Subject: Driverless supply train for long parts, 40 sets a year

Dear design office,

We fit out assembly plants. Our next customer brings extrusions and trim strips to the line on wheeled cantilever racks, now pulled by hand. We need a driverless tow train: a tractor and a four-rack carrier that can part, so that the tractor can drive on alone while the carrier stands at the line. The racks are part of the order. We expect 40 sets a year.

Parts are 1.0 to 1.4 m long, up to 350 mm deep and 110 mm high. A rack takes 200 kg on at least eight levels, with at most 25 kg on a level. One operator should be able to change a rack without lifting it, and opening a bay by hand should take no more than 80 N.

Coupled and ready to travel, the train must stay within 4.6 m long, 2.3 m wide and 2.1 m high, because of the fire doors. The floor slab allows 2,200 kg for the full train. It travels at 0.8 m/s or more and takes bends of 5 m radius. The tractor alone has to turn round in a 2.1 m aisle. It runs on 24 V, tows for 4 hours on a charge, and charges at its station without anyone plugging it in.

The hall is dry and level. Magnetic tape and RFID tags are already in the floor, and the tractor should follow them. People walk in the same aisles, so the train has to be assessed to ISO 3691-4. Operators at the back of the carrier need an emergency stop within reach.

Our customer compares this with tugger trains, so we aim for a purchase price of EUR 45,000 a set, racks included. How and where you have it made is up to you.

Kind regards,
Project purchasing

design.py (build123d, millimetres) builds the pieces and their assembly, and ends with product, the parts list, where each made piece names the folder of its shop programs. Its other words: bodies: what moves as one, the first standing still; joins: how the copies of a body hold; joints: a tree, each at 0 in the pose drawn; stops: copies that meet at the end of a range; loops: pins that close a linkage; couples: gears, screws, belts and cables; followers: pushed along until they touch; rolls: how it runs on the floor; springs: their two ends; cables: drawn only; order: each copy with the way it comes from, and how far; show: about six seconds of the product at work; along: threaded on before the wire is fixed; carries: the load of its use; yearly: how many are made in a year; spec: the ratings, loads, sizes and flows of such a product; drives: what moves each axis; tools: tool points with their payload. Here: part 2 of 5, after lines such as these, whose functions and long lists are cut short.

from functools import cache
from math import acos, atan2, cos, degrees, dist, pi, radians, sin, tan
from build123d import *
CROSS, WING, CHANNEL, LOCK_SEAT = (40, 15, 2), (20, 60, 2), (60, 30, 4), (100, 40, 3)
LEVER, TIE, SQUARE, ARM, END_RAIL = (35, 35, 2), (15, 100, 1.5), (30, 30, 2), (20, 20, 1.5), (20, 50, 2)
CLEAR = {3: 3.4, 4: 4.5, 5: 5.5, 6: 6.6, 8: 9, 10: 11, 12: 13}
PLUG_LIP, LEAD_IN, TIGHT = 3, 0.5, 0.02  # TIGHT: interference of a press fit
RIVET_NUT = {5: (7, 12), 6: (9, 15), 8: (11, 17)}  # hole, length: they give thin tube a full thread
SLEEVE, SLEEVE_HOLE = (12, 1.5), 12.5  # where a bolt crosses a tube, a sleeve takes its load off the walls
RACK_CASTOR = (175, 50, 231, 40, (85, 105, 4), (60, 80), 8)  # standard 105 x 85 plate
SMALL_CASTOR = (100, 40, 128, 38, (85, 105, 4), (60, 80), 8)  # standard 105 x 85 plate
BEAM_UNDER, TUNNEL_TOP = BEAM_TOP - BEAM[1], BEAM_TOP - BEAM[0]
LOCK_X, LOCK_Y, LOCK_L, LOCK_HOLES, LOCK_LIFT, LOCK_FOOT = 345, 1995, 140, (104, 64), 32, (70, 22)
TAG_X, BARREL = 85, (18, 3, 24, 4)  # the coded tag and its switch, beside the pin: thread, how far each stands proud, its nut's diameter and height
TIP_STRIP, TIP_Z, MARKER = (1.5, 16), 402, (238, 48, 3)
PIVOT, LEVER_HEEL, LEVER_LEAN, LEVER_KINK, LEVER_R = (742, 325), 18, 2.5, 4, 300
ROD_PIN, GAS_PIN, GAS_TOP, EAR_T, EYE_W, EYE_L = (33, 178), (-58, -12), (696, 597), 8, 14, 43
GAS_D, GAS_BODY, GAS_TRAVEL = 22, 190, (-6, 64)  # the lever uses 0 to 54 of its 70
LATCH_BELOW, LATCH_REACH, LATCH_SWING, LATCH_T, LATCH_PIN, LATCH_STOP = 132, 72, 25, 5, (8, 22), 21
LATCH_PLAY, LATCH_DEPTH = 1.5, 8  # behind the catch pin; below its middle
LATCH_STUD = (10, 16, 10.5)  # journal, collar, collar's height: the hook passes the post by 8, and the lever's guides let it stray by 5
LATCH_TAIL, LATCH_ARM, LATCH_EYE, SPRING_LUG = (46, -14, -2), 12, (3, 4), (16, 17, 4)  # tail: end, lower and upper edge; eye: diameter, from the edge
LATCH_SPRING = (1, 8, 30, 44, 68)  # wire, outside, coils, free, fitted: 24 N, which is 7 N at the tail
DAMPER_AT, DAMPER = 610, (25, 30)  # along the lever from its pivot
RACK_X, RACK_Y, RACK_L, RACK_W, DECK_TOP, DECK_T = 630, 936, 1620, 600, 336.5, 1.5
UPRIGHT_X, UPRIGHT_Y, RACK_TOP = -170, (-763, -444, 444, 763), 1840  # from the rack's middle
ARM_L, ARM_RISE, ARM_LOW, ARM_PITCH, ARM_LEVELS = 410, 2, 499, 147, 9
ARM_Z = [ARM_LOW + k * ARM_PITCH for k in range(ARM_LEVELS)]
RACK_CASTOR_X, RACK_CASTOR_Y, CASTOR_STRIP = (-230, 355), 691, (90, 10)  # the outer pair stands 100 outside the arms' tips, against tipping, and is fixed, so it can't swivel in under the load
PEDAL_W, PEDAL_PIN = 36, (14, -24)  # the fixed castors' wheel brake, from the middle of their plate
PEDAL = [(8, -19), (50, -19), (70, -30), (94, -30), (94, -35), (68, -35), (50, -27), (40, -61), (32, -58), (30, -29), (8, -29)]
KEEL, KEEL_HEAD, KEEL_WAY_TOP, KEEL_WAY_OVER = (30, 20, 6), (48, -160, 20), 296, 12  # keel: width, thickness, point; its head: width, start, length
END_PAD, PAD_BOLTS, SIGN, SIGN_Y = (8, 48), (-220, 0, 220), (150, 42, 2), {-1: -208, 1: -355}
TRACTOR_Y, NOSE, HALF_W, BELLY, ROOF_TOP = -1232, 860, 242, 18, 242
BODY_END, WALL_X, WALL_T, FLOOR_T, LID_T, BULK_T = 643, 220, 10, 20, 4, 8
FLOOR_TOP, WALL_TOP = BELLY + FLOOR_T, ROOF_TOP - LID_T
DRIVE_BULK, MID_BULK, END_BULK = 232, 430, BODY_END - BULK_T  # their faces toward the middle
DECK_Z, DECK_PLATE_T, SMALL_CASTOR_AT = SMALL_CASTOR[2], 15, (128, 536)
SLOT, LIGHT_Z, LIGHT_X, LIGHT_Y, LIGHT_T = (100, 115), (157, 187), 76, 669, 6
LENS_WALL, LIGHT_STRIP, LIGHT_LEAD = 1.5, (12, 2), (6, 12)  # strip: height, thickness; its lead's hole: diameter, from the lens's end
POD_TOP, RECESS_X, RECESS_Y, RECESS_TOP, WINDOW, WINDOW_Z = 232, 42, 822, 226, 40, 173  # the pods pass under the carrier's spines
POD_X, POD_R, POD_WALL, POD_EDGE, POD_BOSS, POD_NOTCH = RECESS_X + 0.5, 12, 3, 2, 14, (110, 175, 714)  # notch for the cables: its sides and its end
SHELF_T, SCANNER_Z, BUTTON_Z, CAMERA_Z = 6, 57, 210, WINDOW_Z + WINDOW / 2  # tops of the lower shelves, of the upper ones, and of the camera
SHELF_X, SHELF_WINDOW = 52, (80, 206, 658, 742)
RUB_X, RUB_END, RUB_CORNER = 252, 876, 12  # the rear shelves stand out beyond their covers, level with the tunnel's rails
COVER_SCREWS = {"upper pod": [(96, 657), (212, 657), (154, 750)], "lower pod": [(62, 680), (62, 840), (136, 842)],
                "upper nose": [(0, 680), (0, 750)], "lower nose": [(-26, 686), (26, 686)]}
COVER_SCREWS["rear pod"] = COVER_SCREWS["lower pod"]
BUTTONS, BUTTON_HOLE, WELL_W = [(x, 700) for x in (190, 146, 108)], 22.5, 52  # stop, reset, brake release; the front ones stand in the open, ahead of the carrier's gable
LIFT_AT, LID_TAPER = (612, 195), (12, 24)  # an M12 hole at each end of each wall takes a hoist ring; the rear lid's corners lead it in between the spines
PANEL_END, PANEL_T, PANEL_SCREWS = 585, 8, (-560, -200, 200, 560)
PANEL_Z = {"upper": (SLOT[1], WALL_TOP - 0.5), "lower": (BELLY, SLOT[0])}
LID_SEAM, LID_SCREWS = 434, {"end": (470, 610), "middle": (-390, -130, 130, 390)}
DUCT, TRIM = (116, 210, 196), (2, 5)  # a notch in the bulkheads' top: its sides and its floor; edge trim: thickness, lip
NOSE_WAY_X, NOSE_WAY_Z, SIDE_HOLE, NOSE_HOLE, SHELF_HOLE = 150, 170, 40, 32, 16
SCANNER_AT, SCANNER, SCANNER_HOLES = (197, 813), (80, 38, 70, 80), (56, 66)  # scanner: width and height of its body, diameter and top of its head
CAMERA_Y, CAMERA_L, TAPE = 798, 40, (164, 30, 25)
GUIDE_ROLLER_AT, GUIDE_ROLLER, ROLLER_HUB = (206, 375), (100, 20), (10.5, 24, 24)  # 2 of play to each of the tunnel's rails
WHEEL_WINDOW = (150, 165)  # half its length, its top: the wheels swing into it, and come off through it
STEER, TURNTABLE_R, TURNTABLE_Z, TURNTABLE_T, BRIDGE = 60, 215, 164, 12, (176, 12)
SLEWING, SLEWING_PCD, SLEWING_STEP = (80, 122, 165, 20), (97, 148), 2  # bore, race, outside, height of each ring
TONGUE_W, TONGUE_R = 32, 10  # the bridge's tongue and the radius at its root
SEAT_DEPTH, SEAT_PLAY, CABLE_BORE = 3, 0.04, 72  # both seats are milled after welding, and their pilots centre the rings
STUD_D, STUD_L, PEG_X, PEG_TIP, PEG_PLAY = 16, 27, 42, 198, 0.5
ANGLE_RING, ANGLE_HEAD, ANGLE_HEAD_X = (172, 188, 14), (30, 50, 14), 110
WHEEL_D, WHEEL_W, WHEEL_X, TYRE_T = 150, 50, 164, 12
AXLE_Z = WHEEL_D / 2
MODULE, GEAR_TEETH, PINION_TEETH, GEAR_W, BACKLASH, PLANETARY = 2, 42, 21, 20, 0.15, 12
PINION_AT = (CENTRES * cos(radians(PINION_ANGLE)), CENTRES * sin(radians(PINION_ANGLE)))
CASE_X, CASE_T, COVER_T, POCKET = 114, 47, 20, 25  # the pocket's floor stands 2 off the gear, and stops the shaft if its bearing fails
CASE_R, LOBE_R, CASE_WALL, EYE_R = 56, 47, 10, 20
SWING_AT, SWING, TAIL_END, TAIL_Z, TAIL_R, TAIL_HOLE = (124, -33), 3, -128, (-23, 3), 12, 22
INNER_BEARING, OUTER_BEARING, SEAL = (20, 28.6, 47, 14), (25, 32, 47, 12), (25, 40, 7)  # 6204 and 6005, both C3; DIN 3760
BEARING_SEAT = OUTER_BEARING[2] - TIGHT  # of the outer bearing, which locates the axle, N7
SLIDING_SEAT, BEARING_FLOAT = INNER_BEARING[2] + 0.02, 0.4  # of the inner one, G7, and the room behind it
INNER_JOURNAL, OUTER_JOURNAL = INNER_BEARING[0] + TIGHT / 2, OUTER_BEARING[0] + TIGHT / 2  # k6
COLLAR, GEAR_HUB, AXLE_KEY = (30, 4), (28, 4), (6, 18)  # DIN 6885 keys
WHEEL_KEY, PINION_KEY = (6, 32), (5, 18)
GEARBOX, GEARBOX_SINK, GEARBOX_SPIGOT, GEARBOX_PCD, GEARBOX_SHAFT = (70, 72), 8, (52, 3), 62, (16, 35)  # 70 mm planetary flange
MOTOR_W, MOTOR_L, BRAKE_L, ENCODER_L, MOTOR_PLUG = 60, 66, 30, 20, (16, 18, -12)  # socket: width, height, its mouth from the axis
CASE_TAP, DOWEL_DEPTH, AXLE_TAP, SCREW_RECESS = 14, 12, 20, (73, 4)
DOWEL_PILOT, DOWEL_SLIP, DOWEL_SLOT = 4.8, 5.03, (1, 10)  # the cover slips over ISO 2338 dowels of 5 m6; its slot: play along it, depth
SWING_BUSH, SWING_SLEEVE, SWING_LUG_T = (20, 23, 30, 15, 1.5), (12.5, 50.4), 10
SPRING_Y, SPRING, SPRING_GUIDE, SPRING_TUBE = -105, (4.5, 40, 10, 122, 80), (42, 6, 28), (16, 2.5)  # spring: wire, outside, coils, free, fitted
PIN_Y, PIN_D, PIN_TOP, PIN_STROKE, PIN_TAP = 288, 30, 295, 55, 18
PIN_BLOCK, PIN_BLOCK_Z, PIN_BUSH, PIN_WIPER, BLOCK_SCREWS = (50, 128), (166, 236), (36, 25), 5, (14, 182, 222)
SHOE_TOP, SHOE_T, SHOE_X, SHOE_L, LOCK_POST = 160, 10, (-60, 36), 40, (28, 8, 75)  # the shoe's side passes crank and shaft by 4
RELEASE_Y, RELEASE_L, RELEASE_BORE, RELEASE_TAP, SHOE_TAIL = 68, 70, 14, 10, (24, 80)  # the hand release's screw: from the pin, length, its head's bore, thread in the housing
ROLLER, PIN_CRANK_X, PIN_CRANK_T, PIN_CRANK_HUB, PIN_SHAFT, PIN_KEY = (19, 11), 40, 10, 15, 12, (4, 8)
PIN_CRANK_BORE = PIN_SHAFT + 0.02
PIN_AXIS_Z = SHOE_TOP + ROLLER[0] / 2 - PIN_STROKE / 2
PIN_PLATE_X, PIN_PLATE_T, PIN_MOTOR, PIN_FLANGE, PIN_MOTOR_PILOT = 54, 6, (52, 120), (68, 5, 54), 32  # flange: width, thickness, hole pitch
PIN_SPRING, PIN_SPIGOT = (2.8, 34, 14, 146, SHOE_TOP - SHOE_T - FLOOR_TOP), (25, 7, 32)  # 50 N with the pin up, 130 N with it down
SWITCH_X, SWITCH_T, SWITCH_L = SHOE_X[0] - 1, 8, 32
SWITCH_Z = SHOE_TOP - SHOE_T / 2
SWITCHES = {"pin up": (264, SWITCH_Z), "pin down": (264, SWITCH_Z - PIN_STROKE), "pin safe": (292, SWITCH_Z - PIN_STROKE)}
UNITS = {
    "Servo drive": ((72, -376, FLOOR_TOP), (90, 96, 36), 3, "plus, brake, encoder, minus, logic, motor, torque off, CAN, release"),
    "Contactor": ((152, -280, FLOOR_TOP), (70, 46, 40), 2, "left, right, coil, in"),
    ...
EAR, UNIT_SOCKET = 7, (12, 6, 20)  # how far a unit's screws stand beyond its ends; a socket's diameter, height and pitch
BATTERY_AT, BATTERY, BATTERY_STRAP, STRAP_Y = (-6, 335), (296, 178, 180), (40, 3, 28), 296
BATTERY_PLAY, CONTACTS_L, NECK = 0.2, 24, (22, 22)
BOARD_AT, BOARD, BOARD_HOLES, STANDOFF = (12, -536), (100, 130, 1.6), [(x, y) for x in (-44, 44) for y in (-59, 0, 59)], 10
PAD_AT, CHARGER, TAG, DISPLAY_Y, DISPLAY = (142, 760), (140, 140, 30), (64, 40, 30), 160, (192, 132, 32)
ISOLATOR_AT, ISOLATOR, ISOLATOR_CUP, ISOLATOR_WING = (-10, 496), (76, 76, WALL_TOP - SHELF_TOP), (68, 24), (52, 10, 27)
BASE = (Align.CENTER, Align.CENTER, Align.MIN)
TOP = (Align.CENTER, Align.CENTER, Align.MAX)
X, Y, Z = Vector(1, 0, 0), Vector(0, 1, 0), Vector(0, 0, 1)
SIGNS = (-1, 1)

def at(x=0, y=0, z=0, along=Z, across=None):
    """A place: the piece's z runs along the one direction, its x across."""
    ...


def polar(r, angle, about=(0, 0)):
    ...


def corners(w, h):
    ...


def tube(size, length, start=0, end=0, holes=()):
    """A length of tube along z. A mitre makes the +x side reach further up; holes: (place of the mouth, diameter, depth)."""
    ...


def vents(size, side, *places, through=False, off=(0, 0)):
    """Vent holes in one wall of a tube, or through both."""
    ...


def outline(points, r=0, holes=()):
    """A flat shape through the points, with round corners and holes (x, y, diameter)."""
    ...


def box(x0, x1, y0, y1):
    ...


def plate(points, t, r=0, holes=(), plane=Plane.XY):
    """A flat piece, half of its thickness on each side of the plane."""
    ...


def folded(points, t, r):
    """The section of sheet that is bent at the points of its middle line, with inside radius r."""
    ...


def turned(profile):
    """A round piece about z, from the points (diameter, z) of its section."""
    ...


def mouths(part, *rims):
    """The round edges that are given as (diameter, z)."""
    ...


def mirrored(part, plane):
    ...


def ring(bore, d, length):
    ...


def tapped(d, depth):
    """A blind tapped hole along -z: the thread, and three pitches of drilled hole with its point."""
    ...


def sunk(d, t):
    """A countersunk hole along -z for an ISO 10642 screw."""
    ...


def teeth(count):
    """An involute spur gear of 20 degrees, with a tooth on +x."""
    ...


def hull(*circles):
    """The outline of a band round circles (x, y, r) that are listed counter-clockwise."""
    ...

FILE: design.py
def make_latch_hook():
    """A spring pulls its nose down; a lead-in rides over the catch pin, and its slot stops it at both ends."""
    face, top = -LATCH_REACH - LATCH_PIN[0] / 2 - LATCH_PLAY, LATCH_PIN[0] / 2
    end, low, high = LATCH_TAIL
    shape = [(-18, low), (end, low), (end, high), (22, 4), (16, 34), (-22, 34), (-34, 20), (-108, 20), (face - 5, -LATCH_DEPTH), (face, -LATCH_DEPTH), (face, top), (-30, top)]
    with BuildPart() as p:
        with BuildSketch(Plane.XZ):
            add(outline(shape, 1.5, [(0, 0, LATCH_STUD[0] + 0.3), (-LATCH_ARM, low + LATCH_EYE[1], LATCH_EYE[0])]))
            with BuildLine(mode=Mode.PRIVATE) as way:
                CenterArc((0, 0), LATCH_STOP, 90, LATCH_SWING)
            SlotArc(way.wire(), LATCH_PIN[0] + 0.5, mode=Mode.SUBTRACT)
        extrude(amount=LATCH_T / 2, both=True)
    return p.part


def make_spring_lug():
    """It stands out from the lever's face, below the hook; the latch's spring hangs between them."""
    (w, reach, t), (d, edge) = SPRING_LUG, LATCH_EYE
    return plate(box(-w / 2, w / 2, 0, reach), t, 1, [(0, reach - edge, d)])


def coil(size):
    wire, d, _, _, fitted = size
    return ring(d - 2 * wire, d, fitted)


def make_latch_spring():
    return coil(LATCH_SPRING)


LATCH_GROOVE = LATCH_STUD[2] + LATCH_T + 0.5


def make_latch_stud():
    """The groove takes a DIN 6799 clip, size 8."""
    (d, collar, h), z = LATCH_STUD, LATCH_GROOVE
    return turned([(0, 0), (collar, 0), (collar, h), (d, h), (d, z), (8, z), (8, z + 1.05), (d, z + 1.05), (d, z + 3), (d - 1, z + 3.5), (0, z + 3.5)])


def make_latch_pin():
    return turned([(0, 0), (LATCH_PIN[0], 0), (LATCH_PIN[0], LATCH_PIN[1] - 0.5), (LATCH_PIN[0] - 1, LATCH_PIN[1]), (0, LATCH_PIN[1])])


# ======== Rack

def make_rack_side():
    return tube(SQUARE, RACK_L, holes=vents(SQUARE, X, *[RACK_L / 2 + y for y in UPRIGHT_Y]))


def make_rack_rung():
    return tube(SQUARE, RACK_W - 2 * SQUARE[0], holes=vents(SQUARE, Y, RACK_W / 2 - SQUARE[0] + UPRIGHT_X))


def make_castor_strip():
    w, t = CASTOR_STRIP
    holes = [(x + u, v, RACK_CASTOR[6]) for x in RACK_CASTOR_X for v, u in corners(*RACK_CASTOR[5])]
    return plate(box(-RACK_W / 2 + 5, RACK_CASTOR_X[1] + RACK_CASTOR[4][1] / 2 + 3, -w / 2, w / 2), t, 4, holes)


def make_keel():
    """Its point finds the way as the rack rolls in. Only its short head fits the way, so it can't wedge; the fixed wheels hold the rack's other end."""
    (w, t, point), (head, start, length), end = KEEL, KEEL_HEAD, RACK_W / 2 - 5
    half = [(-end, point / 2), (start, head / 2), (start + length, head / 2), (start + 3 * length, w / 2), (end, w / 2)]
    return plate([*half, *[(x, -y) for x, y in half[::-1]]], t, 2)


def make_rack_deck():
    with BuildPart() as p:
        with BuildSketch():
            RectangleRounded(RACK_W - 6, RACK_L, 2)
            with Locations(*[(UPRIGHT_X, y) for y in UPRIGHT_Y]):
                RectangleRounded(SQUARE[0] + 8, SQUARE[1] + 8, 3, mode=Mode.SUBTRACT)
        extrude(amount=DECK_T)
    return p.part


def make_upright():
    foot = DECK_TOP - DECK_T
    return tube(SQUARE, RACK_TOP - SQUARE[1] - foot, holes=vents(SQUARE, X, *[z - foot for z in ARM_Z]))


def make_top_tie():
    half = UPRIGHT_Y[-1] + SQUARE[0] / 2
    return tube(SQUARE, 2 * half, holes=vents(SQUARE, Y, *[half + y for y in UPRIGHT_Y]))


def make_arm():
    return tube(ARM, ARM_L, start=ARM_RISE)


def make_end_rail():
    return tube(END_RAIL, RACK_W - 10, holes=[(at(END_RAIL[0] / 2, 0, RACK_W / 2 - 5 + x, X), SLEEVE_HOLE, END_RAIL[0]) for x in PAD_BOLTS])


def make_end_pad():
    return plate(box(-RACK_W / 2 + 10, RACK_W / 2 - 10, -END_PAD[1] / 2, END_PAD[1] / 2), END_PAD[0], 2, [(x, 0, SLEEVE_HOLE) for x in PAD_BOLTS], Plane.XZ)


def make_pad_sleeve():
    """Takes the bolt's load off the rail's walls and the rubber."""
    return tube(SLEEVE, END_RAIL[0] + END_PAD[0])


def make_sign():
    w, h, t = SIGN
    return plate(box(-w / 2, w / 2, -h, 12), t, 3, plane=Plane.YZ)


# ======== Tractor: chassis

def ear_screws(c, length):
    return [(c[0] + s * (length / 2 + EAR), c[1]) for s in SIGNS]


def unit_screws(name):
    return ear_screws(UNITS[name][0], UNITS[name][1][0])


def both_ends(points):
    """The points, and the same turned half round the tractor's middle."""
    return [*points, *[(-x, -y, *rest) for x, y, *rest in points]]


CASE_MID = CASE_X + CASE_T / 2
FLOOR_END_Y = MID_BULK + BULK_T
DRIVE_SHIFT = {"right": 0, "left": -2 * UNITS["Servo drive"][0][0]}  # the two drives stand side by side, the same way round
STRAP_SCREWS = [(BATTERY_AT[0] + s * (BATTERY[0] / 2 + BATTERY_STRAP[2] - 8), STRAP_Y) for s in SIGNS]


def bay_floor(holes):
    rollers = [(s * GUIDE_ROLLER_AT[0], GUIDE_ROLLER_AT[1], 10) for s in SIGNS]
    with BuildPart() as p:
        extrude(outline(box(-WALL_X, WALL_X, DRIVE_BULK, FLOOR_END_Y), 0, [*rollers, *holes]), -FLOOR_T)
    return p.part


def make_floor_plate():
    """Of the front bay: it carries the pin's spring, the contactor and the release unit, and is the drives' heat sink."""
    small = [*[(x + shift, y) for shift in DRIVE_SHIFT.values() for x, y in unit_screws("Servo drive")], *unit_screws("Contactor"), *unit_screws("Release unit")]
    return bay_floor([(0, PIN_Y, 10), *[(-x, -y, 4) for x, y in small]])


def make_battery_floor():
    return bay_floor([(*c, 5) for c in STRAP_SCREWS])


PANEL_ROWS = {level: (low + high) / 2 for level, (low, high) in PANEL_Z.items()}
LID_ROW = sorted([*LID_SCREWS["middle"], *[s * y for y in LID_SCREWS["end"] for s in SIGNS]])
PIN_MOTOR_SCREWS = corners(PIN_FLANGE[2], PIN_FLANGE[2])
ROLLER_Z = FLOOR_TOP + ROLLER_HUB[2] / 2


def make_side_wall():
    """Windows for the wheel and the guide rollers, and a slot through which the scanner looks back along the flank. Tapped for the panels, the lids and two hoist rings."""
    access = [(PIN_Y + u, PIN_AXIS_Z + v, 10) for u, v in PIN_MOTOR_SCREWS]  # for the screws behind it
    holes = [*access, *[(s * LIFT_AT[0], LIFT_AT[1], 12) for s in SIGNS], *[(y, z, 5) for y in PANEL_SCREWS for z in PANEL_ROWS.values()]]
    with BuildPart() as p:
        with BuildSketch(Plane.YZ):
            add(outline(box(-BODY_END, BODY_END, BELLY, WALL_TOP), 0, holes))
            RectangleRounded(2 * WHEEL_WINDOW[0], 2 * WHEEL_WINDOW[1], 10, mode=Mode.SUBTRACT)
            with Locations(*[(s * GUIDE_ROLLER_AT[1], ROLLER_Z) for s in SIGNS]):
                RectangleRounded(GUIDE_ROLLER[0] + 6, ROLLER_HUB[2] + 2, 3, mode=Mode.SUBTRACT)
            with Locations((BODY_END, sum(SLOT) / 2)):
                RectangleRounded(2 * (BODY_END - FLOOR_END_Y), SLOT[1] - SLOT[0], 3, mode=Mode.SUBTRACT)
        extrude(amount=WALL_T / 2, both=True)
        with Locations(*[(0, y, WALL_TOP) for y in LID_ROW]):
            add(tapped(5, 12), mode=Mode.SUBTRACT)
    return p.part


DUCT_X, DUCT_W, DUCT_H = (DUCT[0] + DUCT[1]) / 2, DUCT[1] - DUCT[0], WALL_TOP - DUCT[2]
PEG_Z = TURNTABLE_Z + TURNTABLE_T / 2 + PIN_STROKE


def bulkhead(holes=(), slot=False):
    """The harness is laid into the two notches from above."""
    with BuildPart() as p:
        with BuildSketch(Plane.XZ):
            add(outline(box(-WALL_X, WALL_X, FLOOR_TOP, WALL_TOP), 0, holes))
            with Locations(*[(s * DUCT_X, WALL_TOP) for s in SIGNS]):
                RectangleRounded(DUCT_W, 2 * DUCT_H, 8, mode=Mode.SUBTRACT)
            if slot:
                with Locations((-PEG_X, WALL_TOP)):
                    SlotCenterToCenter(2 * (WALL_TOP - PEG_Z + PIN_STROKE + 2), STUD_D + 2 * PEG_PLAY, rotation=90, mode=Mode.SUBTRACT)
        extrude(amount=BULK_T / 2, both=True)
    return p.part


def make_drive_bulkhead():
    """It carries the pin's housing, and its slot guides the peg that locks the steering."""
    x, *levels = BLOCK_SCREWS
    return bulkhead([(s * x, z, CLEAR[8]) for s in SIGNS for z in levels], slot=True)


def make_middle_bulkhead():
    return bulkhead()


TAPE_SCREWS = [(s * 50, BELLY + 15) for s in SIGNS]


def make_end_bulkhead():
    """The notch in its edge goes on with the wall's slot."""
    ways = [(0, NOSE_WAY_Z, NOSE_HOLE), *[(s * NOSE_WAY_X, NOSE_WAY_Z, SIDE_HOLE) for s in SIGNS]]
    with BuildPart() as p:
        with BuildSketch(Plane.XZ):
            add(outline(box(-WALL_X, WALL_X, BELLY, WALL_TOP), 0, [*ways, *[(*c, 4) for c in TAPE_SCREWS]]))
            with Locations((WALL_X, sum(SLOT) / 2)):
                RectangleRounded(2 * (WALL_X - SCANNER_AT[0]), SLOT[1] - SLOT[0], 3, mode=Mode.SUBTRACT)
        extrude(amount=BULK_T / 2, both=True)
    return p.part


BOARD_SCREWS = [(BOARD_AT[0] + u, BOARD_AT[1] + v) for u, v in BOARD_HOLES]
ISOLATOR_SCREWS = ear_screws(ISOLATOR_AT, ISOLATOR[0])
REAR_UNITS, FRONT_UNITS = ("Fuse holder", "DC converter", "Radio receiver"), ("Computer", "Safety controller")


def castor_deck(holes):
    castors = [(s * SMALL_CASTOR_AT[0] + u, SMALL_CASTOR_AT[1] + v, SMALL_CASTOR[6]) for s in SIGNS for u, v in corners(*SMALL_CASTOR[5])]
    with BuildPart() as p:
        extrude(outline(box(-WALL_X, WALL_X, FLOOR_END_Y, END_BULK), 0, [*castors, *holes]), DECK_PLATE_T)
    return p.part


def make_battery_deck():
    """Behind the battery: it carries the fuses, the isolator, the converter and the radio receiver."""
    return castor_deck([(*c, 4) for c in (*ISOLATOR_SCREWS, *[c for name in REAR_UNITS for c in unit_screws(name)])])


def make_control_deck():
    return castor_deck([*[(-x, -y, 4) for name in FRONT_UNITS for x, y in unit_screws(name)], *[(-x, -y, 3) for x, y in BOARD_SCREWS]])


INNER_RING_SCREWS, OUTER_RING_SCREWS = ([polar(pcd / 2, a) for a in range(30, 360, 60)] for pcd in SLEWING_PCD)
ANGLE_SCREWS = [(0, s * 18) for s in SIGNS]
STUD_Y = (BRIDGE[0] + STUD_D) / 2 / cos(radians(STEER))  # where it meets the bridge's edge at full lock


BRIDGE_SEAT, TABLE_SEAT = SLEWING[2] + SEAT_PLAY, (SLEWING[0] - SEAT_PLAY, ANGLE_RING[1] + SEAT_PLAY)
SENSOR_SCREWS = [(ANGLE_HEAD_X + u, v) for u, v in ANGLE_SCREWS]
SPRING_SCREWS = both_ends([(CASE_MID, SPRING_Y)])
HOLD_DOWN = both_ends([(160, 0)])  # two holes by which the bridge is screwed down on the mill


def bridge_blank():
    """Its tongue takes the tow pin's pull from the drive bulkhead. It is welded there all round, between the rows of the housing's screws: a fillet of 6, and of 3 below."""
    w, t = BRIDGE
    with BuildPart() as p:
        with BuildSketch() as plan:
            add(outline(box(-WALL_X, WALL_X, -w / 2, w / 2), 0, [(0, 0, SLEWING[0]), (ANGLE_HEAD_X, 0, UNIT_SOCKET[0] + 4), *[(*c, CLEAR[8]) for c in HOLD_DOWN]]))
            add(outline(box(-TONGUE_W / 2, TONGUE_W / 2, -DRIVE_BULK, -w / 2)))
            fillet(plan.vertices().sort_by_distance((0, -w / 2))[:2], TONGUE_R)
        extrude(amount=t)
    return p.part


def make_bridge():
    """Welded between the walls; z = 0 is its underside. The slewing ring hangs in its seat, the angle sensor beside it, and the motors' cables come up through its middle."""
    with BuildPart() as p:
        add(bridge_blank())
        Cylinder(BRIDGE_SEAT / 2, SEAT_DEPTH, align=BASE, mode=Mode.SUBTRACT)
        chamfer(mouths(p.part, (BRIDGE_SEAT, 0)), LEAD_IN)
        for d, points in ((6, OUTER_RING_SCREWS), (4, SENSOR_SCREWS)):
            with Locations(*points):
                Hole(CLEAR[d] / 2)
    return p.part


def turntable_blank():
    with BuildPart() as p:
        with BuildSketch():
            Circle(TURNTABLE_R)
            Circle(CABLE_BORE / 2, mode=Mode.SUBTRACT)
            with Locations((PEG_X, -TURNTABLE_R)):
                RectangleRounded(STUD_D + 2 * PEG_PLAY, 2 * (TURNTABLE_R - PEG_TIP + 4), 2, mode=Mode.SUBTRACT)
        extrude(amount=TURNTABLE_T)
        with Locations(*SPRING_SCREWS):
            Hole(5)
    return p.part


def make_turntable():
    """Its seat's spigot centres the slewing ring, and its rim the code ring. While the tow pin is down, its peg lies in the notch, and the tractor steers as one body."""
    with BuildPart() as p:
        add(turntable_blank())
        with Locations((0, 0, TURNTABLE_T - SEAT_DEPTH)):
            add(ring(*TABLE_SEAT, SEAT_DEPTH), mode=Mode.SUBTRACT)
        chamfer(mouths(p.part, *[(d, TURNTABLE_T) for d in TABLE_SEAT]), LEAD_IN)
        with Locations(*INNER_RING_SCREWS):
            Hole(CLEAR[6] / 2)
    return p.part


def round_bar(length):
    return turned([(0, 0), (STUD_D, 0), (STUD_D, length), (0, length)])


def make_stop_stud():
    return round_bar(STUD_L)


def make_swing_lug():
    """A pair is welded under the turntable, with the swing sleeve bolted between them."""
    h = TURNTABLE_Z - AXLE_Z - SWING_AT[1]
    return plate([(-18, -20), (18, -20), (18, h - 50), (8, h), (-39, h), (-18, h - 38)], SWING_LUG_T, 2, [(0, 0, 12.5)], Plane.YZ)


PIN_BACK = DRIVE_BULK + BULK_T - PIN_Y  # the bulkhead's face, from the pin's axis


def make_motor_plate():
    """It stands on the floor, against the bulkhead; the gearmotor's pilot drops into its slot."""
    with BuildPart() as p:
        with BuildSketch(Plane.YZ):
            add(outline(box(PIN_BACK, 38, FLOOR_TOP - PIN_AXIS_Z, 38), 0, [(*c, 5) for c in PIN_MOTOR_SCREWS]))
            with Locations((0, 25)):
                SlotCenterToCenter(50, PIN_MOTOR_PILOT + 0.3, rotation=90, mode=Mode.SUBTRACT)
        extrude(amount=PIN_PLATE_T / 2, both=True)
    return p.part


def make_switch_plate():
    return plate(box(DRIVE_BULK + BULK_T, SWITCHES["pin safe"][0] + 16, FLOOR_TOP, SWITCH_Z + 16), SWITCH_T, 0, [(*c, 12) for c in SWITCHES.values()], Plane.YZ)


def shelf(x0, x1, end, holes, cover, window=None):
    """Welded to the end bulkhead, and tapped for its cover's screws."""
    with BuildPart() as p:
        with BuildSketch():
            add(outline(box(x0, x1, BODY_END, end), 2, [*holes, *[(*c, 5) for c in COVER_SCREWS[cover]]]))
            if window:
                add(outline(window, 8), mode=Mode.SUBTRACT)
        extrude(amount=SHELF_T / 2, both=True)
    return p.part


SCANNER_SCREWS = [(SCANNER_AT[0] + u, SCANNER_AT[1] + v) for u, v in corners(*SCANNER_HOLES)]
CAMERA_SCREWS = [(0, CAMERA_Y + s * 10) for s in SIGNS]


def scanner_holes(unit):
    return [*[(*c, CLEAR[4]) for c in SCANNER_SCREWS], *[(*c, 4) for c in ear_screws(PAD_AT, unit[0])]]


def make_scanner_shelf():
    """Of the front nose. On the right it carries a scanner. Turned over, on the left, it has the tag reader under it, with no steel beside its coil."""
    return shelf(SHELF_X, 234, 853, scanner_holes(TAG), "lower pod", box(*SHELF_WINDOW))


def make_rubbing_shelf():
    """Of the rear nose, which leads into the tunnel: its edge meets the flared rail before any cover does. It carries a scanner or, turned over, the charging pad."""
    c = RUB_CORNER
    edge = [(SHELF_X, BODY_END), (RUB_X - c / 2, BODY_END), (RUB_X, BODY_END + 2 * c), (RUB_X, RUB_END - c), (RUB_X - c, RUB_END), (SHELF_X, RUB_END)]
    with BuildPart() as p:
        with BuildSketch() as s:
            add(outline(edge))
            fillet(s.vertices().filter_by(lambda v: v.Y > BODY_END), c)
            add(outline(box(*SHELF_WINDOW), 8), mode=Mode.SUBTRACT)
            for x, y, d in (*scanner_holes(CHARGER), *[(*spot, 5) for spot in COVER_SCREWS["rear pod"]]):
                with Locations((x, y)):
                    Circle(d / 2, mode=Mode.SUBTRACT)
        extrude(amount=SHELF_T / 2, both=True)
    return p.part


def make_button_shelf():
    return shelf(84, 224, 762, [(*c, BUTTON_HOLE) for c in BUTTONS], "upper pod")


def make_camera_shelf():
    return shelf(-16, 16, CAMERA_Y + 18, [(*c, CLEAR[4]) for c in CAMERA_SCREWS], "upper nose")


def make_nose_shelf():
    """The tape sensor's lead comes up through it."""
    return shelf(-36, 36, 698, [(0, BODY_END + TAPE[1] / 2, SHELF_HOLE)], "lower nose")


def make_battery_strap():
    (length, _, h), (w, t, foot) = BATTERY, BATTERY_STRAP
    x = length / 2 + BATTERY_PLAY + t / 2
    with BuildPart() as p:
        way = [(-length / 2 - foot, t / 2), (-x, t / 2), (-x, h + t / 2), (x, h + t / 2), (x, t / 2), (length / 2 + foot, t / 2)]
        extrude(Plane.XZ * folded(way, t, t), w / 2, both=True)
        with Locations(*[(x - BATTERY_AT[0], 0, t) for x, _ in STRAP_SCREWS]):
            Hole(CLEAR[5] / 2, t)
    return p.part


# ======== Tractor: covers

LID_X, LID_SCREW_X = WALL_X + WALL_T + PANEL_T, WALL_X + WALL_T / 2


def end_lid(corner, holes=()):
    half = [(LID_X, LID_SEAM + 0.5), *[(LID_X - x, BODY_END - 0.5 - y) for x, y in corner]]
    with BuildPart() as p:
        extrude(outline([*half, *[(-x, y) for x, y in half[::-1]]], 2, holes), -LID_T)
        with Locations(*[(s * LID_SCREW_X, y) for s in SIGNS for y in LID_SCREWS["end"]]):
            add(sunk(5, LID_T), mode=Mode.SUBTRACT)
    return p.part


def make_end_lid():
    return end_lid([(0, 0)])


def make_rear_lid():
    """A hand reaches the isolator through it."""
    return end_lid([(0, LID_TAPER[1]), (LID_TAPER[0], 0)], [(*ISOLATOR_AT, ISOLATOR_CUP[0])])


DISPLAY_SCREWS = corners(DISPLAY[0] + 2 * EAR + 6, DISPLAY[1] - 24)


def make_middle_lid():
    """Openings for the tow pin, its hand release and the touchscreen; the carrier switch is screwed into it."""
    with BuildPart() as p:
        with BuildSketch():
            add(outline(box(-LID_X, LID_X, 0.5 - LID_SEAM, LID_SEAM - 0.5), 2, [(0, -PIN_Y, PIN_D + 3), (0, -PIN_Y - RELEASE_Y, RELEASE_BORE + 2), (TAG_X, -PIN_Y, BARREL[0])]))
            with Locations((0, DISPLAY_Y)):
                RectangleRounded(DISPLAY[0] - 24, DISPLAY[1] - 24, 4, mode=Mode.SUBTRACT)
        extrude(amount=-LID_T)
        with Locations(*[(s * LID_SCREW_X, y) for s in SIGNS for y in LID_SCREWS["middle"]], *[(u, DISPLAY_Y + v) for u, v in DISPLAY_SCREWS]):
            add(sunk(5, LID_T), mode=Mode.SUBTRACT)
    return p.part

def side_panel(level):
    low, high = PANEL_Z[level]
    with BuildPart() as p:
        with BuildSketch():
            RectangleRounded(2 * PANEL_END, high - low, 4)
            if level == "lower":  # the guide rollers stand through it
                with Locations(*[(s * GUIDE_ROLLER_AT[1], ROLLER_Z - PANEL_ROWS[level]) for s in SIGNS]):
                    RectangleRounded(GUIDE_ROLLER[0], ROLLER_HUB[2] + 2, 3, mode=Mode.SUBTRACT)
        extrude(amount=-PANEL_T)
        with Locations(*[(y, 0) for y in PANEL_SCREWS]):
            add(sunk(5, PANEL_T), mode=Mode.SUBTRACT)
    return p.part


def make_upper_panel():
    return side_panel("upper")


def make_lower_panel():
    return side_panel("lower")


COVERS = {"upper pod": (POD_TOP, BUTTON_Z, SLOT[1]), "lower pod": (SLOT[0], SCANNER_Z, BELLY), "rear pod": (SLOT[0], SCANNER_Z, SCANNER_Z),
          "upper nose": (RECESS_TOP, CAMERA_Z + SHELF_T, SLOT[1]), "lower nose": (SLOT[0], SCANNER_Z, BELLY)}  # top, seat, lower edge


@cache
def nose_cover(name):
    """A shell that is open below and at the back. It is screwed on from above, through bosses that stand on its shelf"""
    (top, seat, low), w = COVERS[name], POD_WALL
    x0, x1, front, r, notch = (POD_X, HALF_W, NOSE, POD_R, POD_NOTCH) if "pod" in name else (-RECESS_X, RECESS_X, RECESS_Y, 2, (-10, 10, BODY_END + TAPE[1]))
    with BuildPart() as p:
        with BuildSketch(Plane.XY.offset(low)) as s:
            Polygon(*box(x0, x1, BODY_END, front), align=None)
            fillet(s.vertices().group_by(Axis.Y)[-1], r)
        extrude(amount=top - low)
        chamfer(p.faces().sort_by(Axis.Z)[-1].edges().sort_by(Axis.Y)[1:], min(POD_EDGE, r / 2))
        with BuildSketch(Plane.XY.offset(low)) as s:
            Polygon(*box(x0 + w, x1 - w, BODY_END, front - w), align=None)
            fillet(s.vertices().group_by(Axis.Y)[-1], max(r - w, 1))
        extrude(amount=top - low - w, mode=Mode.SUBTRACT)
        with Locations(*[(*c, seat) for c in COVER_SCREWS[name]]):
            Cylinder(POD_BOSS / 2, top - w - seat, align=BASE)
        with Locations(*[(*c, top) for c in COVER_SCREWS[name]]):
            add(sunk(5, top - seat), mode=Mode.SUBTRACT)
        if "upper" not in name:  # a notch for the cables
            extrude(Plane.XY.offset(top - w) * outline(box(*notch[:2], BODY_END, notch[2])), w, mode=Mode.SUBTRACT)
        if "lower" in name:  # and one over the tape sensor
            with Locations((0, BODY_END, low)):
                Box(TAPE[0] + 4, 2 * TAPE[1] + 4, TAPE[2] + 5, align=BASE, mode=Mode.SUBTRACT)
    return p.part


@cache
def upper_pod():
    """The light strip lies on its outside, under the lens; its lead goes in through the hole."""
    with BuildPart() as p:
        add(nose_cover("upper pod"))
        with Locations(at(HALF_W, LIGHT_Y + LIGHT_LEAD[1], sum(LIGHT_Z) / 2, X)):
            Hole(LIGHT_LEAD[0] / 2, POD_WALL)
    return p.part


def make_upper_pod_right():
    """The stop button rises from a well in its top; the reset button and the brakes' release key lie sheltered in it"""
    (stop_x, y), _, (key_x, _) = BUTTONS
    middle = Plane(((stop_x + key_x) / 2, y, BUTTON_Z))
    with BuildPart() as p:
        add(upper_pod())
        for grow, mode in ((2 * POD_WALL, Mode.ADD), (0, Mode.SUBTRACT)):
            with BuildSketch(middle):
                SlotCenterToCenter(stop_x - key_x, WELL_W + grow)
            extrude(amount=POD_TOP - BUTTON_Z, mode=mode)
    return p.part


def make_upper_pod_left():
    return mirrored(upper_pod(), Plane.YZ)


def scanner_pod(name):
    """The scanner's head stands through its top."""
    with BuildPart() as p:
        add(nose_cover(name))
        with Locations((*SCANNER_AT, SLOT[0])):
            Hole(SCANNER[2] / 2 + 2, POD_WALL)
    return p.part


def make_lower_pod_right():
    return scanner_pod("lower pod")


def make_lower_pod_left():
    return mirrored(nose_cover("lower pod"), Plane.YZ)


def make_rear_pod_right():
    return scanner_pod("rear pod")


def make_rear_pod_left():
    return mirrored(nose_cover("rear pod"), Plane.YZ)


def make_upper_nose():
    """The camera looks through its window."""
    with BuildPart() as p:
        add(nose_cover("upper nose"))
        with Locations((0, RECESS_Y, WINDOW_Z)):
            Box(WINDOW - 2, 2 * POD_WALL, WINDOW - 2, mode=Mode.SUBTRACT)
    return p.part


def make_lower_nose():
    return nose_cover("lower nose")


def corner_band(t, r, h, short=0):
    """A band on the pod's outer corner, about the middle of the light; short: how far its ends stop before the lens's."""
    x0, y0 = LIGHT_X + short, LIGHT_Y + short
    with BuildPart() as p:
        with BuildSketch() as s:
            Polygon((x0, NOSE), (HALF_W, NOSE), (HALF_W, y0), (HALF_W + t, y0), (HALF_W + t, NOSE + t), (x0, NOSE + t), align=None)
            fillet(s.vertices().sort_by_distance((HALF_W, NOSE))[0], POD_R)
            fillet(s.vertices().sort_by_distance((HALF_W + t, NOSE + t))[0], r)
        extrude(amount=h / 2, both=True)
    return p.part


def make_light_lens():
    """A hollow, translucent diffuser over the whole strip, glued on by its rim."""
    h, w = LIGHT_Z[1] - LIGHT_Z[0], LENS_WALL
    with BuildPart() as p:
        add(corner_band(LIGHT_T, 2 * w, h))
        add(corner_band(LIGHT_T - w, w, h - 4 * w, 2 * w), mode=Mode.SUBTRACT)
    return p.part


# ======== Drive module. Its pieces lie on the axle: x is the tractor's y, y its z, and z runs outward from the case's open face

CASE_SCREWS = [*[polar(CASE_R - CASE_WALL / 2, a) for a in (120, 210, 300)], *[polar(LOBE_R - CASE_WALL / 2, a, PINION_AT) for a in (0, 90)]]
CASE_DOWELS = [polar(CASE_R - CASE_WALL / 2, 165), polar(LOBE_R - CASE_WALL / 2, -50, PINION_AT)]
GEARBOX_SCREWS = [polar(GEARBOX_PCD / 2, a, PINION_AT) for a in (45, 135, 225, 315)]
GEAR_Z = GEAR_HUB[1] - 1  # where the teeth begin
COLLAR_Z = GEAR_Z + GEAR_W
OUTER_Z = COLLAR_Z + COLLAR[1]  # outer bearing
SEAL_Z = OUTER_Z + OUTER_BEARING[3]
INNER_Z = GEAR_Z - GEAR_HUB[1] - INNER_BEARING[3]
WHEEL_Z = WHEEL_X - CASE_X
GEARBOX_Z = GEARBOX_SINK - COVER_T
MOTOR_Z = GEARBOX_Z - GEARBOX[1]
AXLE_END = WHEEL_Z + WHEEL_W - 9
AXLE_KEYS = ((GEAR_Z + GEAR_W / 2 - 1, AXLE_KEY), (WHEEL_Z + 20, WHEEL_KEY))  # middle, size
KEY_DEPTH = {4: (2.5, 1.8), 5: (3, 2.3), 6: (3.5, 2.8)}  # in the shaft, in the hub
KEY_PLAY = 0.03  # in the hub's keyway; the shaft's is P9, and grips the key


def case_outline():
    with BuildSketch() as s:
        add(hull((0, 0, CASE_R), (*SWING_AT, EYE_R), (*PINION_AT, LOBE_R)))
        Polygon(*box(TAIL_END, 0, *TAIL_Z), align=None)
        fillet(s.vertices().filter_by(lambda v: TAIL_END < v.X < -CASE_R / 2 and min(abs(v.Y - z) for z in TAIL_Z) < 0.01), TAIL_R)
    return s.sketch


def case_pocket():
    with BuildSketch() as s:
        Circle(CASE_R - CASE_WALL)
        with Locations(PINION_AT):
            Circle(LOBE_R - CASE_WALL)
    return s.sketch


def make_gear_case():
    """Gear case and swing arm in one: gear pocket, packed with grease, seats of the outer bearing and the seal, pivot eye, and the spring's tail."""
    with BuildPart() as p:
        extrude(case_outline(), CASE_T)
        extrude(case_pocket(), POCKET, mode=Mode.SUBTRACT)
        Cylinder(BEARING_SEAT / 2, SEAL_Z, align=BASE, mode=Mode.SUBTRACT)
        Cylinder(SEAL[1] / 2, CASE_T, align=BASE, mode=Mode.SUBTRACT)
        with Locations(SWING_AT):
            Cylinder(SWING_BUSH[1] / 2, CASE_T, align=BASE, mode=Mode.SUBTRACT)
        seats = mouths(p.part, (BEARING_SEAT, POCKET), (SEAL[1], CASE_T), (SWING_BUSH[1], 0), (SWING_BUSH[1], CASE_T))
        chamfer([e for e in seats if e.is_closed], LEAD_IN)
        with Locations(*[at(*c, 0, -Z) for c in CASE_SCREWS]):
            add(tapped(5, CASE_TAP), mode=Mode.SUBTRACT)
        with Locations(*CASE_DOWELS):
            Cylinder(2.5, DOWEL_DEPTH, align=BASE, mode=Mode.SUBTRACT)
        with Locations(at(SPRING_Y, TAIL_Z[1], CASE_T / 2, Y)):
            Hole(TAIL_HOLE / 2, TAIL_Z[1] - TAIL_Z[0])
    return p.part


def cover_outline():
    return hull((0, 0, CASE_R), (*PINION_AT, LOBE_R))


def dowel_slot(width):
    """It points at the first dowel, so the second only keeps the cover from turning."""
    first, second = (Vector(c) for c in CASE_DOWELS)
    way = (second - first).normalized() * DOWEL_SLOT[0] / 2
    with BuildSketch() as s:
        SlotCenterPoint(second, second + way, width)
    return s.sketch


def make_gear_cover():
    """The inner bearing floats in one side, and the gearbox is screwed to the other; the pinion passes its pilot. A hole and a slot locate it on the case's dowels."""
    with BuildPart() as p:
        extrude(cover_outline(), -COVER_T)
        Hole(SLIDING_SEAT / 2, BEARING_FLOAT - INNER_Z)
        Hole(INNER_BEARING[2] / 2 - 4, 1.5 - INNER_Z)
        with Locations(PINION_AT):
            Hole(GEARBOX_SPIGOT[0] / 2)
            Hole(SCREW_RECESS[0] / 2, SCREW_RECESS[1])
        with Locations((*PINION_AT, -COVER_T)):
            Cylinder(GEARBOX[0] / 2 + 1, GEARBOX_SINK, align=BASE, mode=Mode.SUBTRACT)
        chamfer(mouths(p.part, (SLIDING_SEAT, 0), (GEARBOX_SPIGOT[0], GEARBOX_Z)), LEAD_IN)
        with Locations(*GEARBOX_SCREWS, *CASE_SCREWS):
            Hole(CLEAR[5] / 2)
        for c, d in zip(CASE_DOWELS, (DOWEL_SLIP, DOWEL_PILOT)):
            with Locations(c):
                Hole(d / 2)
        extrude(dowel_slot(DOWEL_SLIP), -DOWEL_SLOT[1], mode=Mode.SUBTRACT)
    return p.part


AXLE_PROFILE = [(INNER_BEARING[0] - 1, INNER_Z), (INNER_JOURNAL, INNER_Z + 0.5), (INNER_JOURNAL, COLLAR_Z), (COLLAR[0], COLLAR_Z), (COLLAR[0], OUTER_Z),
                (OUTER_JOURNAL, OUTER_Z), (OUTER_JOURNAL, WHEEL_Z - 1.5), (OUTER_BEARING[0] - 1, WHEEL_Z), (20, WHEEL_Z), (20, AXLE_END - 1), (18, AXLE_END)]


def make_axle():
    with BuildPart() as p:
        add(turned([(0, INNER_Z), *AXLE_PROFILE, (0, AXLE_END)]))
        with Locations((0, 0, AXLE_END)):
            add(tapped(8, AXLE_TAP), mode=Mode.SUBTRACT)
        for z, (w, length) in AXLE_KEYS:
            with BuildSketch(at(10 - KEY_DEPTH[w][0], 0, z, X, Z)):
                SlotOverall(length, w)
            extrude(amount=w, mode=Mode.SUBTRACT)
    return p.part


def keyed_bore(d, w):
    with BuildSketch() as s:
        Circle(d / 2)
        Rectangle(d / 2 + KEY_DEPTH[w][1], w + KEY_PLAY, align=(Align.MIN, Align.CENTER))
    return s.sketch


GEAR_BORE, PINION_BORE = INNER_JOURNAL + 0.02, GEARBOX_SHAFT[0] - TIGHT  # a slip fit, and a shrink fit


def make_axle_gear():
    with BuildPart() as p:
        extrude(teeth(GEAR_TEETH), GEAR_W, dir=Z)
        Cylinder(GEAR_HUB[0] / 2, GEAR_HUB[1], align=TOP)
        with Locations((0, 0, -GEAR_HUB[1])):
            Cone(GEAR_BORE / 2 + LEAD_IN, GEAR_BORE / 2 - LEAD_IN, 2 * LEAD_IN, align=BASE, mode=Mode.SUBTRACT)
        extrude(keyed_bore(GEAR_BORE, AXLE_KEY[0]), GEAR_W, both=True, mode=Mode.SUBTRACT)
    return p.part


def make_pinion():
    with BuildPart() as p:
        extrude(teeth(PINION_TEETH), GEAR_W, dir=Z)
        Cone(PINION_BORE / 2 + LEAD_IN, PINION_BORE / 2 - LEAD_IN, 2 * LEAD_IN, align=BASE, mode=Mode.SUBTRACT)
        extrude(keyed_bore(PINION_BORE, PINION_KEY[0]), GEAR_W, mode=Mode.SUBTRACT)
    return p.part


SLEEVE_D = SWING_BUSH[0] - 0.06


def make_swing_sleeve():
    (bore, length), d = SWING_SLEEVE, SLEEVE_D
    return turned([(bore, 0), (d, 0), (d, length - 0.5), (d - 1, length), (bore, length)])


def tail_reach(side):
    """The height that the round end of the arm's tail reaches, up or down, at the end of its swing."""
    along, above = SWING_AT[0] - TAIL_END - TAIL_R, TAIL_Z[side > 0] - side * TAIL_R - SWING_AT[1]
    return round(AXLE_Z + SWING_AT[1] + above * cos(radians(SWING)) + side * (along * sin(radians(SWING)) + TAIL_R + 0.05), 1)


SPRING_SEAT, GUIDE_LOW, DROOP_Z = AXLE_Z + TAIL_Z[1], tail_reach(1), tail_reach(-1)  # the guide and the washer are the arm's stops
GUIDE_L = SPRING_SEAT + SPRING[4] - GUIDE_LOW


def make_spring_guide():
    flange, t, d = SPRING_GUIDE
    return turned([(CLEAR[10], 0), (d - 1, 0), (d, 0.5), (d, GUIDE_L), (flange, GUIDE_L), (flange, GUIDE_L + t), (CLEAR[10], GUIDE_L + t)])


def make_spring_tube():
    return tube(SPRING_TUBE, GUIDE_LOW - DROOP_Z)


def make_wheel_spring():
    return coil(SPRING)


# ======== Tow pin

def make_pin_housing():
    """The hand release's screw waits in the counterbore. Run down with a hex key from above, it presses the shoe, and holds the pin under the lid."""
    (w, length), (low, high), (x, *levels) = PIN_BLOCK, PIN_BLOCK_Z, BLOCK_SCREWS
    with BuildPart() as p:
        extrude(outline(box(-w / 2, w / 2, PIN_BACK, PIN_BACK + length), 0, [(0, 0, PIN_BUSH[0])]), high - low)
        chamfer(p.edges().filter_by(GeomType.CIRCLE), LEAD_IN)
        with Locations(*[at(s * x, PIN_BACK, z - low, -Y) for s in SIGNS for z in levels]):
            add(tapped(8, 20), mode=Mode.SUBTRACT)
        with Locations((0, RELEASE_Y, high - low)):
            CounterBoreHole(4, RELEASE_BORE / 2, high - low - RELEASE_TAP)
    return p.part


PIN_L, PIN_RUN = PIN_TOP - SHOE_TOP, PIN_D - 0.06
PIN_PROFILE = [(PIN_RUN - 2, 0), (PIN_RUN, 1), (PIN_RUN, PIN_L - 8), (PIN_RUN - 8, PIN_L)]


def make_tow_pin():
    with BuildPart() as p:
        add(turned([(0, 0), *PIN_PROFILE, (0, PIN_L)]))
        with Locations(at(along=-Z)):
            add(tapped(10, PIN_TAP), mode=Mode.SUBTRACT)
    return p.part


def make_pin_shoe():
    """The roller presses on it, and the hand release on its tail; its back edge runs along the bulkhead, and its side past the switches."""
    (x0, x1), (w, end), back = SHOE_X, SHOE_TAIL, PIN_BACK + 0.5
    shape = [(x0, back), (x1, back), (x1, SHOE_L), (w / 2, SHOE_L), (w / 2, end), (-w / 2, end), (-w / 2, SHOE_L), (x0, SHOE_L)]
    return plate(shape, SHOE_T, 4, [(0, 0, CLEAR[10])])


LOCK_POST_Y = DRIVE_BULK + BULK_T + 2


def make_lock_post():
    """It stands on the shoe, and carries the peg."""
    w, t, h = LOCK_POST
    return plate(box(-w / 2, w / 2, 0, h), t, 2, plane=Plane.XZ)


def make_lock_peg():
    """It comes down with the tow pin, and its round side finds the turntable's notch."""
    return round_bar(LOCK_POST_Y - PEG_TIP)


def make_pin_crank():
    """Keyed to the gearmotor's shaft, and held along it by a set screw."""
    with BuildPart() as p:
        with BuildSketch():
            add(hull((0, 0, PIN_CRANK_HUB), (PIN_STROKE / 2, 0, 11)))
            add(keyed_bore(PIN_CRANK_BORE, PIN_KEY[0]), mode=Mode.SUBTRACT)
            with Locations((PIN_STROKE / 2, 0)):
                Circle(4, mode=Mode.SUBTRACT)
        extrude(amount=PIN_CRANK_T)
        with Locations(at(-PIN_CRANK_HUB, 0, PIN_CRANK_T / 2, -X)):
            Hole(2.5, PIN_CRANK_HUB)
    return p.part


def make_pin_spring():
    return coil(PIN_SPRING)


def make_spring_spigot():
    return tube(PIN_SPIGOT[:2], PIN_SPIGOT[2])


def make_driver_board():
    w, h, t = BOARD
    with BuildPart() as p:
        extrude(outline(box(-w / 2, w / 2, -h / 2, h / 2), 0, [(*c, 3.2) for c in BOARD_HOLES]), t)
    return p.part


# ======== Bought parts, drawn simply to their catalogue sizes

SOCKET_HEAD = {3: (5.5, 2.5), 4: (7, 3), 5: (8.5, 4), 6: (10, 5), 8: (13, 6), 10: (16, 8)}  # head, key
SHOULDER = {10: (16, 7, 8, 13), 12: (18, 9, 10, 16)}  # head, its height, thread, its length
BUTTON_HEAD = {4: (7.6, 2.2, 2.5), 5: (9.5, 2.75, 3), 6: (10.5, 3.3, 4)}  # head, height, key
WASHER, SMALL_WASHER = (8.4, 24, 2), (8.4, 16, 1.6)
HEXAGON = {6: (10, 4, 5.2, 7), 8: (13, 5.3, 6.8, 9.2), 10: (16, 6.4, 8.4, 11.4), 12: (18, 7.5, 10.8, 14.4)}  # flats, head, nut, nut with its ring


def keyed(profile, top, key):
    """A round piece with a hexagon socket in its top."""
    with BuildPart() as p:
        add(turned(profile))
        with BuildSketch(Plane.XY.offset(top)):
            RegularPolygon(key / 2, 6, major_radius=False)
        extrude(amount=-0.55 * key, mode=Mode.SUBTRACT)
    return p.part


def make_screw(name):
    """An ISO screw by its name; the face that bears is z = 0."""
    kind, size = name.split(" M")
    d, length = map(int, size.split("x"))
    shank = [(0, -length), (d, -length)]
    if kind == "ISO4762":
        head, key = SOCKET_HEAD[d]
        return keyed([*shank, (d, 0), (head, 0), (head, d), (0, d)], d, key)
    if kind == "ISO7380":
        head, h, key = BUTTON_HEAD[d]
        return keyed([*shank, (d, 0), (head, 0), (head, 0.3 * h), (1.4 * key, h), (0, h)], h, key)
    if kind == "ISO10642":
        return keyed([*shank, (d, -0.62 * d), (2.24 * d, 0), (0, 0)], 0, 0.6 * d)
    if kind == "ISO4026":
        return keyed([*shank, (d, 0), (0, 0)], 0, d / 2)
    with BuildPart() as p:
        with BuildSketch():
            RegularPolygon(HEXAGON[d][0] / 2, 6, major_radius=False)
        extrude(amount=HEXAGON[d][1])
        Cylinder(d / 2, length, align=TOP)
    return p.part


def make_lock_nut(d):
    flats, _, h, top = HEXAGON[d]
    with BuildPart() as p:
        with BuildSketch():
            RegularPolygon(flats / 2, 6, major_radius=False)
        extrude(amount=h)
        Cylinder(flats / 2 - 1, top, align=BASE)
        Hole(d / 2)
    return p.part


def make_thin_nut(d):
    with BuildPart() as p:
        with BuildSketch():
            RegularPolygon(HEXAGON[d][0] / 2, 6, major_radius=False)
        extrude(amount=d / 2)
        Hole(d / 2)
    return p.part


def make_rivet_nut(d):
    """Flush with the wall, which is z = 0; the bulge that setting raises behind the wall is left off"""
    hole, length = RIVET_NUT[d]
    return turned([(d, -length), (hole, -length), (hole, 0), (d, 0)])


def make_shoulder_screw(d, length):
    """ISO 7379; the shoulder's end is z = 0."""
    head, h, thread, thread_l = SHOULDER[d]
    top = length + h
    return keyed([(0, -thread_l), (thread, -thread_l), (thread, 0), (d - 0.04, 0), (d - 0.04, length), (head, length), (head, top), (0, top)], top, d / 2)


def make_clip():
    with BuildPart() as p:
        with BuildSketch():
            Circle(8)
            Circle(4, mode=Mode.SUBTRACT)
            Rectangle(9, 6.6, align=(Align.MIN, Align.CENTER), mode=Mode.SUBTRACT)
        extrude(amount=1)
    return p.part


def make_key(size):
    w, length = size
    with BuildPart() as p:
        with BuildSketch():
            SlotOverall(length, w)
        extrude(amount=w)
    return p.part


def make_flanged_bush(bore, d, flange, length, t):
    return turned([(bore, -length), (d, -length), (d, 0), (flange, 0), (flange, t), (bore, t)])


def make_plug(size):
    """A ribbed plug in a tube's end, which is z = 0."""
    w, h, wall = size
    with BuildPart() as p:
        with BuildSketch():
            RectangleRounded(w, h, 1.5 * wall)
        extrude(amount=PLUG_LIP)
        with BuildSketch():
            RectangleRounded(w - 2 * wall, h - 2 * wall, wall / 2)
        extrude(amount=-12)
    return p.part


def make_buffer(size, stud, stud_l):
    return turned([(0, -stud_l), (stud, -stud_l), (stud, 0), (size[0], 0), (size[0], size[1] - 2), (size[0] - 4, size[1]), (0, size[1])])


def make_damper():
    """A rubber buffer with an M8 thread in its base, which is z = 0."""
    d, h = DAMPER
    return turned([(8, 0), (d, 0), (d, h - 2), (d - 4, h), (0, h), (0, 12), (8, 12)])


def make_reflector():
    w, h, t = MARKER
    return plate(box(-w / 2, w / 2, -h / 2, h / 2), t, 3, plane=Plane.YZ)


RACE = (76, 10)  # diameter of a castor's swivel, and the height of its lower half


def top_plate(castor):
    (w, length, _), holes, screw = castor[4:]
    return outline(box(-w / 2, w / 2, -length / 2, length / 2), 8, [(*c, CLEAR[screw]) for c in corners(*holes)])


def fork_legs(castor, leg):
    """Two legs of this outline, and the axle bolt through them."""
    d, w, h, trail = castor[:4]
    z, side = d / 2 - h, w / 2 + 3
    with BuildPart() as p:
        with Locations(at(0, trail, z, X)):
            Cylinder(6, 2 * side)
        for s in SIGNS:
            extrude(Plane.YZ.offset(s * side) * outline(leg, 3), 4, dir=X * s)
            with BuildSketch(at(s * (side + 4), trail, z, X * s)):
                RegularPolygon(9, 6, major_radius=False)
            extrude(amount=7)
    return p.part


def make_fixed_fork(castor):
    d, _, h, _, (_, _, t), _, _ = castor
    z = d / 2 - h
    with BuildPart() as p:
        extrude(top_plate(castor), -t)
        add(fork_legs(castor, [(-28, -1), (28, -1), (16, z - 16), (-16, z - 16)]))
    return p.part


def make_braked_fork(castor):
    with BuildPart() as p:
        add(make_fixed_fork(castor))
        extrude(Plane.YZ * outline(PEDAL, 1.5), PEDAL_W / 2, both=True)
        with Locations(at(0, *PEDAL_PIN, X)):
            Cylinder(4, castor[1] + 8)
    return p.part


def make_castor_plate(castor):
    """Top plate with the upper race and the kingpin; its seat is z = 0, and the wheel trails toward +y."""
    t = castor[4][2]
    with BuildPart() as p:
        extrude(top_plate(castor), -t)
        Cylinder(RACE[0] / 2 - 2, t + RACE[1] - 3, align=TOP)
        Cylinder(10, t + 2 * RACE[1] - 6, align=TOP)
    return p.part


def make_castor_fork(castor):
    d, _, h, trail, (_, _, t), _, _ = castor
    top, z = -t - RACE[1] + 3, d / 2 - h
    with BuildPart() as p:
        with Locations((0, 0, top)):
            Cylinder(RACE[0] / 2, RACE[1], align=TOP)
            Hole(10.1, RACE[1] - 2.5)
        add(fork_legs(castor, [(-18, top - 5), (18, top - 5), (trail + 17, z + 4), (trail + 8, z - 16), (trail - 14, z - 12), (-18, top - 30)]))
    return p.part


def make_castor_wheel(castor):
    d, w = castor[:2]
    rim, hub = 0.86 * d, 0.3 * d
    half = [(12.1, w / 2 + 2.5), (hub, w / 2 + 2.5), (hub + 6, w / 2 - 6), (rim - 14, w / 2 - 6), (rim - 10, w / 2), (rim, w / 2)]
    return turned([*half, *[(r, -z) for r, z in half[::-1]]])


def tyre(d, rim, w, r=5):
    with BuildPart() as p:
        Cylinder(d / 2, w)
        fillet(p.edges().filter_by(GeomType.CIRCLE), r)
        Hole(rim / 2)
    return p.part


def make_castor_tyre(castor):
    return tyre(castor[0], 0.86 * castor[0], castor[1])


LOCK_TOP = BEAM_UNDER - LOCK_SEAT[1]


def make_floor_lock():
    """Plate, guide tube and the two pedals of its toggle."""
    with BuildPart() as p:
        extrude(outline(box(-65, 65, -45, 45), 6, [(*c, CLEAR[6]) for c in corners(*LOCK_HOLES)]), -6)
        Cylinder(20, 125, align=TOP)
        extrude(Plane.XZ * outline([(0, -20), (52, -20), (84, -48), (130, -48), (130, -56), (78, -58), (46, -42), (0, -42)], 2), 12, both=True)
        extrude(Plane.XZ * outline([(0, -92), (60, -92), (118, -112), (116, -122), (58, -110), (0, -110)], 2), 16, both=True)
        with Locations((0, 0, -125)):
            Cylinder(13.1, 100, align=BASE, mode=Mode.SUBTRACT)
    return p.part


def make_lock_foot():
    d, h = LOCK_FOOT
    return turned([(0, 0), (d, 0), (d, h), (26, h), (26, LOCK_TOP - 25 - LOCK_LIFT), (0, LOCK_TOP - 25 - LOCK_LIFT)])


GAS_LOW = (PIVOT[0] + GAS_PIN[0], PIVOT[1] + GAS_PIN[1])
GAS_L = dist(GAS_LOW, GAS_TOP)


def eye(r, profile):
    """An eye about y for a 10 mm shoulder, on a round shank along z."""
    with BuildPart() as p:
        add(turned(profile))
        with Locations(at(along=Y)):
            Cylinder(r, EYE_W)
            Hole(5.05)
    return p.part


def make_gas_cylinder():
    return eye(10, [(0, 6), (10, 6), (10, 30), (GAS_D, 32), (GAS_D, GAS_BODY), (10.1, GAS_BODY), (10.1, 38), (0, 38)])


def make_gas_piston():
    return eye(10, [(0, 6), (10, 6), (10, GAS_L - 104), (0, GAS_L - 104)])


def make_rod_end():
    return eye(14, [(0, 8), (13, 8), (13, 20), (15, 22), (15, EYE_L), (10, EYE_L), (10, EYE_L - 20), (0, EYE_L - 20)])


def make_drive_hub():
    rim, end = WHEEL_D - 2 * TYRE_T, AXLE_END - WHEEL_Z + 1
    with BuildPart() as p:
        add(turned([(0, 0), (rim, 0), (rim, WHEEL_W), (rim - 16, WHEEL_W), (rim - 20, 30), (50, 30), (46, end), (0, end)]))
        extrude(keyed_bore(20, WHEEL_KEY[0]), WHEEL_W, mode=Mode.SUBTRACT)
    return p.part


def make_gearbox():
    """The ring gear's housing, with its flanges; z = 0 is the output face."""
    (d, length), (spigot, h) = GEARBOX, GEARBOX_SPIGOT
    with BuildPart() as p:
        Cylinder(d / 2, length, align=TOP)
        Cylinder(spigot / 2, h, align=BASE)
        with BuildSketch(Plane.XY.offset(-length)):
            RectangleRounded(MOTOR_W, MOTOR_W, 6)
        extrude(amount=16)
        with Locations((0, 0, h)):
            Hole(GEARBOX_SHAFT[0] / 2 + 0.05, length + h)
        with Locations((0, 0, -length + 8)):
            Cylinder(22.1, length - 24, align=BASE, mode=Mode.SUBTRACT)
        with PolarLocations(GEARBOX_PCD / 2, 4, 45):
            Cylinder(2.5, 12, align=TOP, mode=Mode.SUBTRACT)
    return p.part


def make_gearbox_carrier():
    """The planet carrier with the output shaft."""
    (d, length), (w, key_l) = GEARBOX_SHAFT, PINION_KEY
    with BuildPart() as p:
        add(turned([(0, -40), (44, -40), (44, -16.1), (d, -16.1), (d, length - 0.5), (d - 1, length), (0, length)]))
        with BuildSketch(at(d / 2 - KEY_DEPTH[w][0], 0, length - GEAR_W / 2, X, Z)):
            SlotOverall(key_l, w - TIGHT)
        extrude(amount=w, mode=Mode.SUBTRACT)
    return p.part
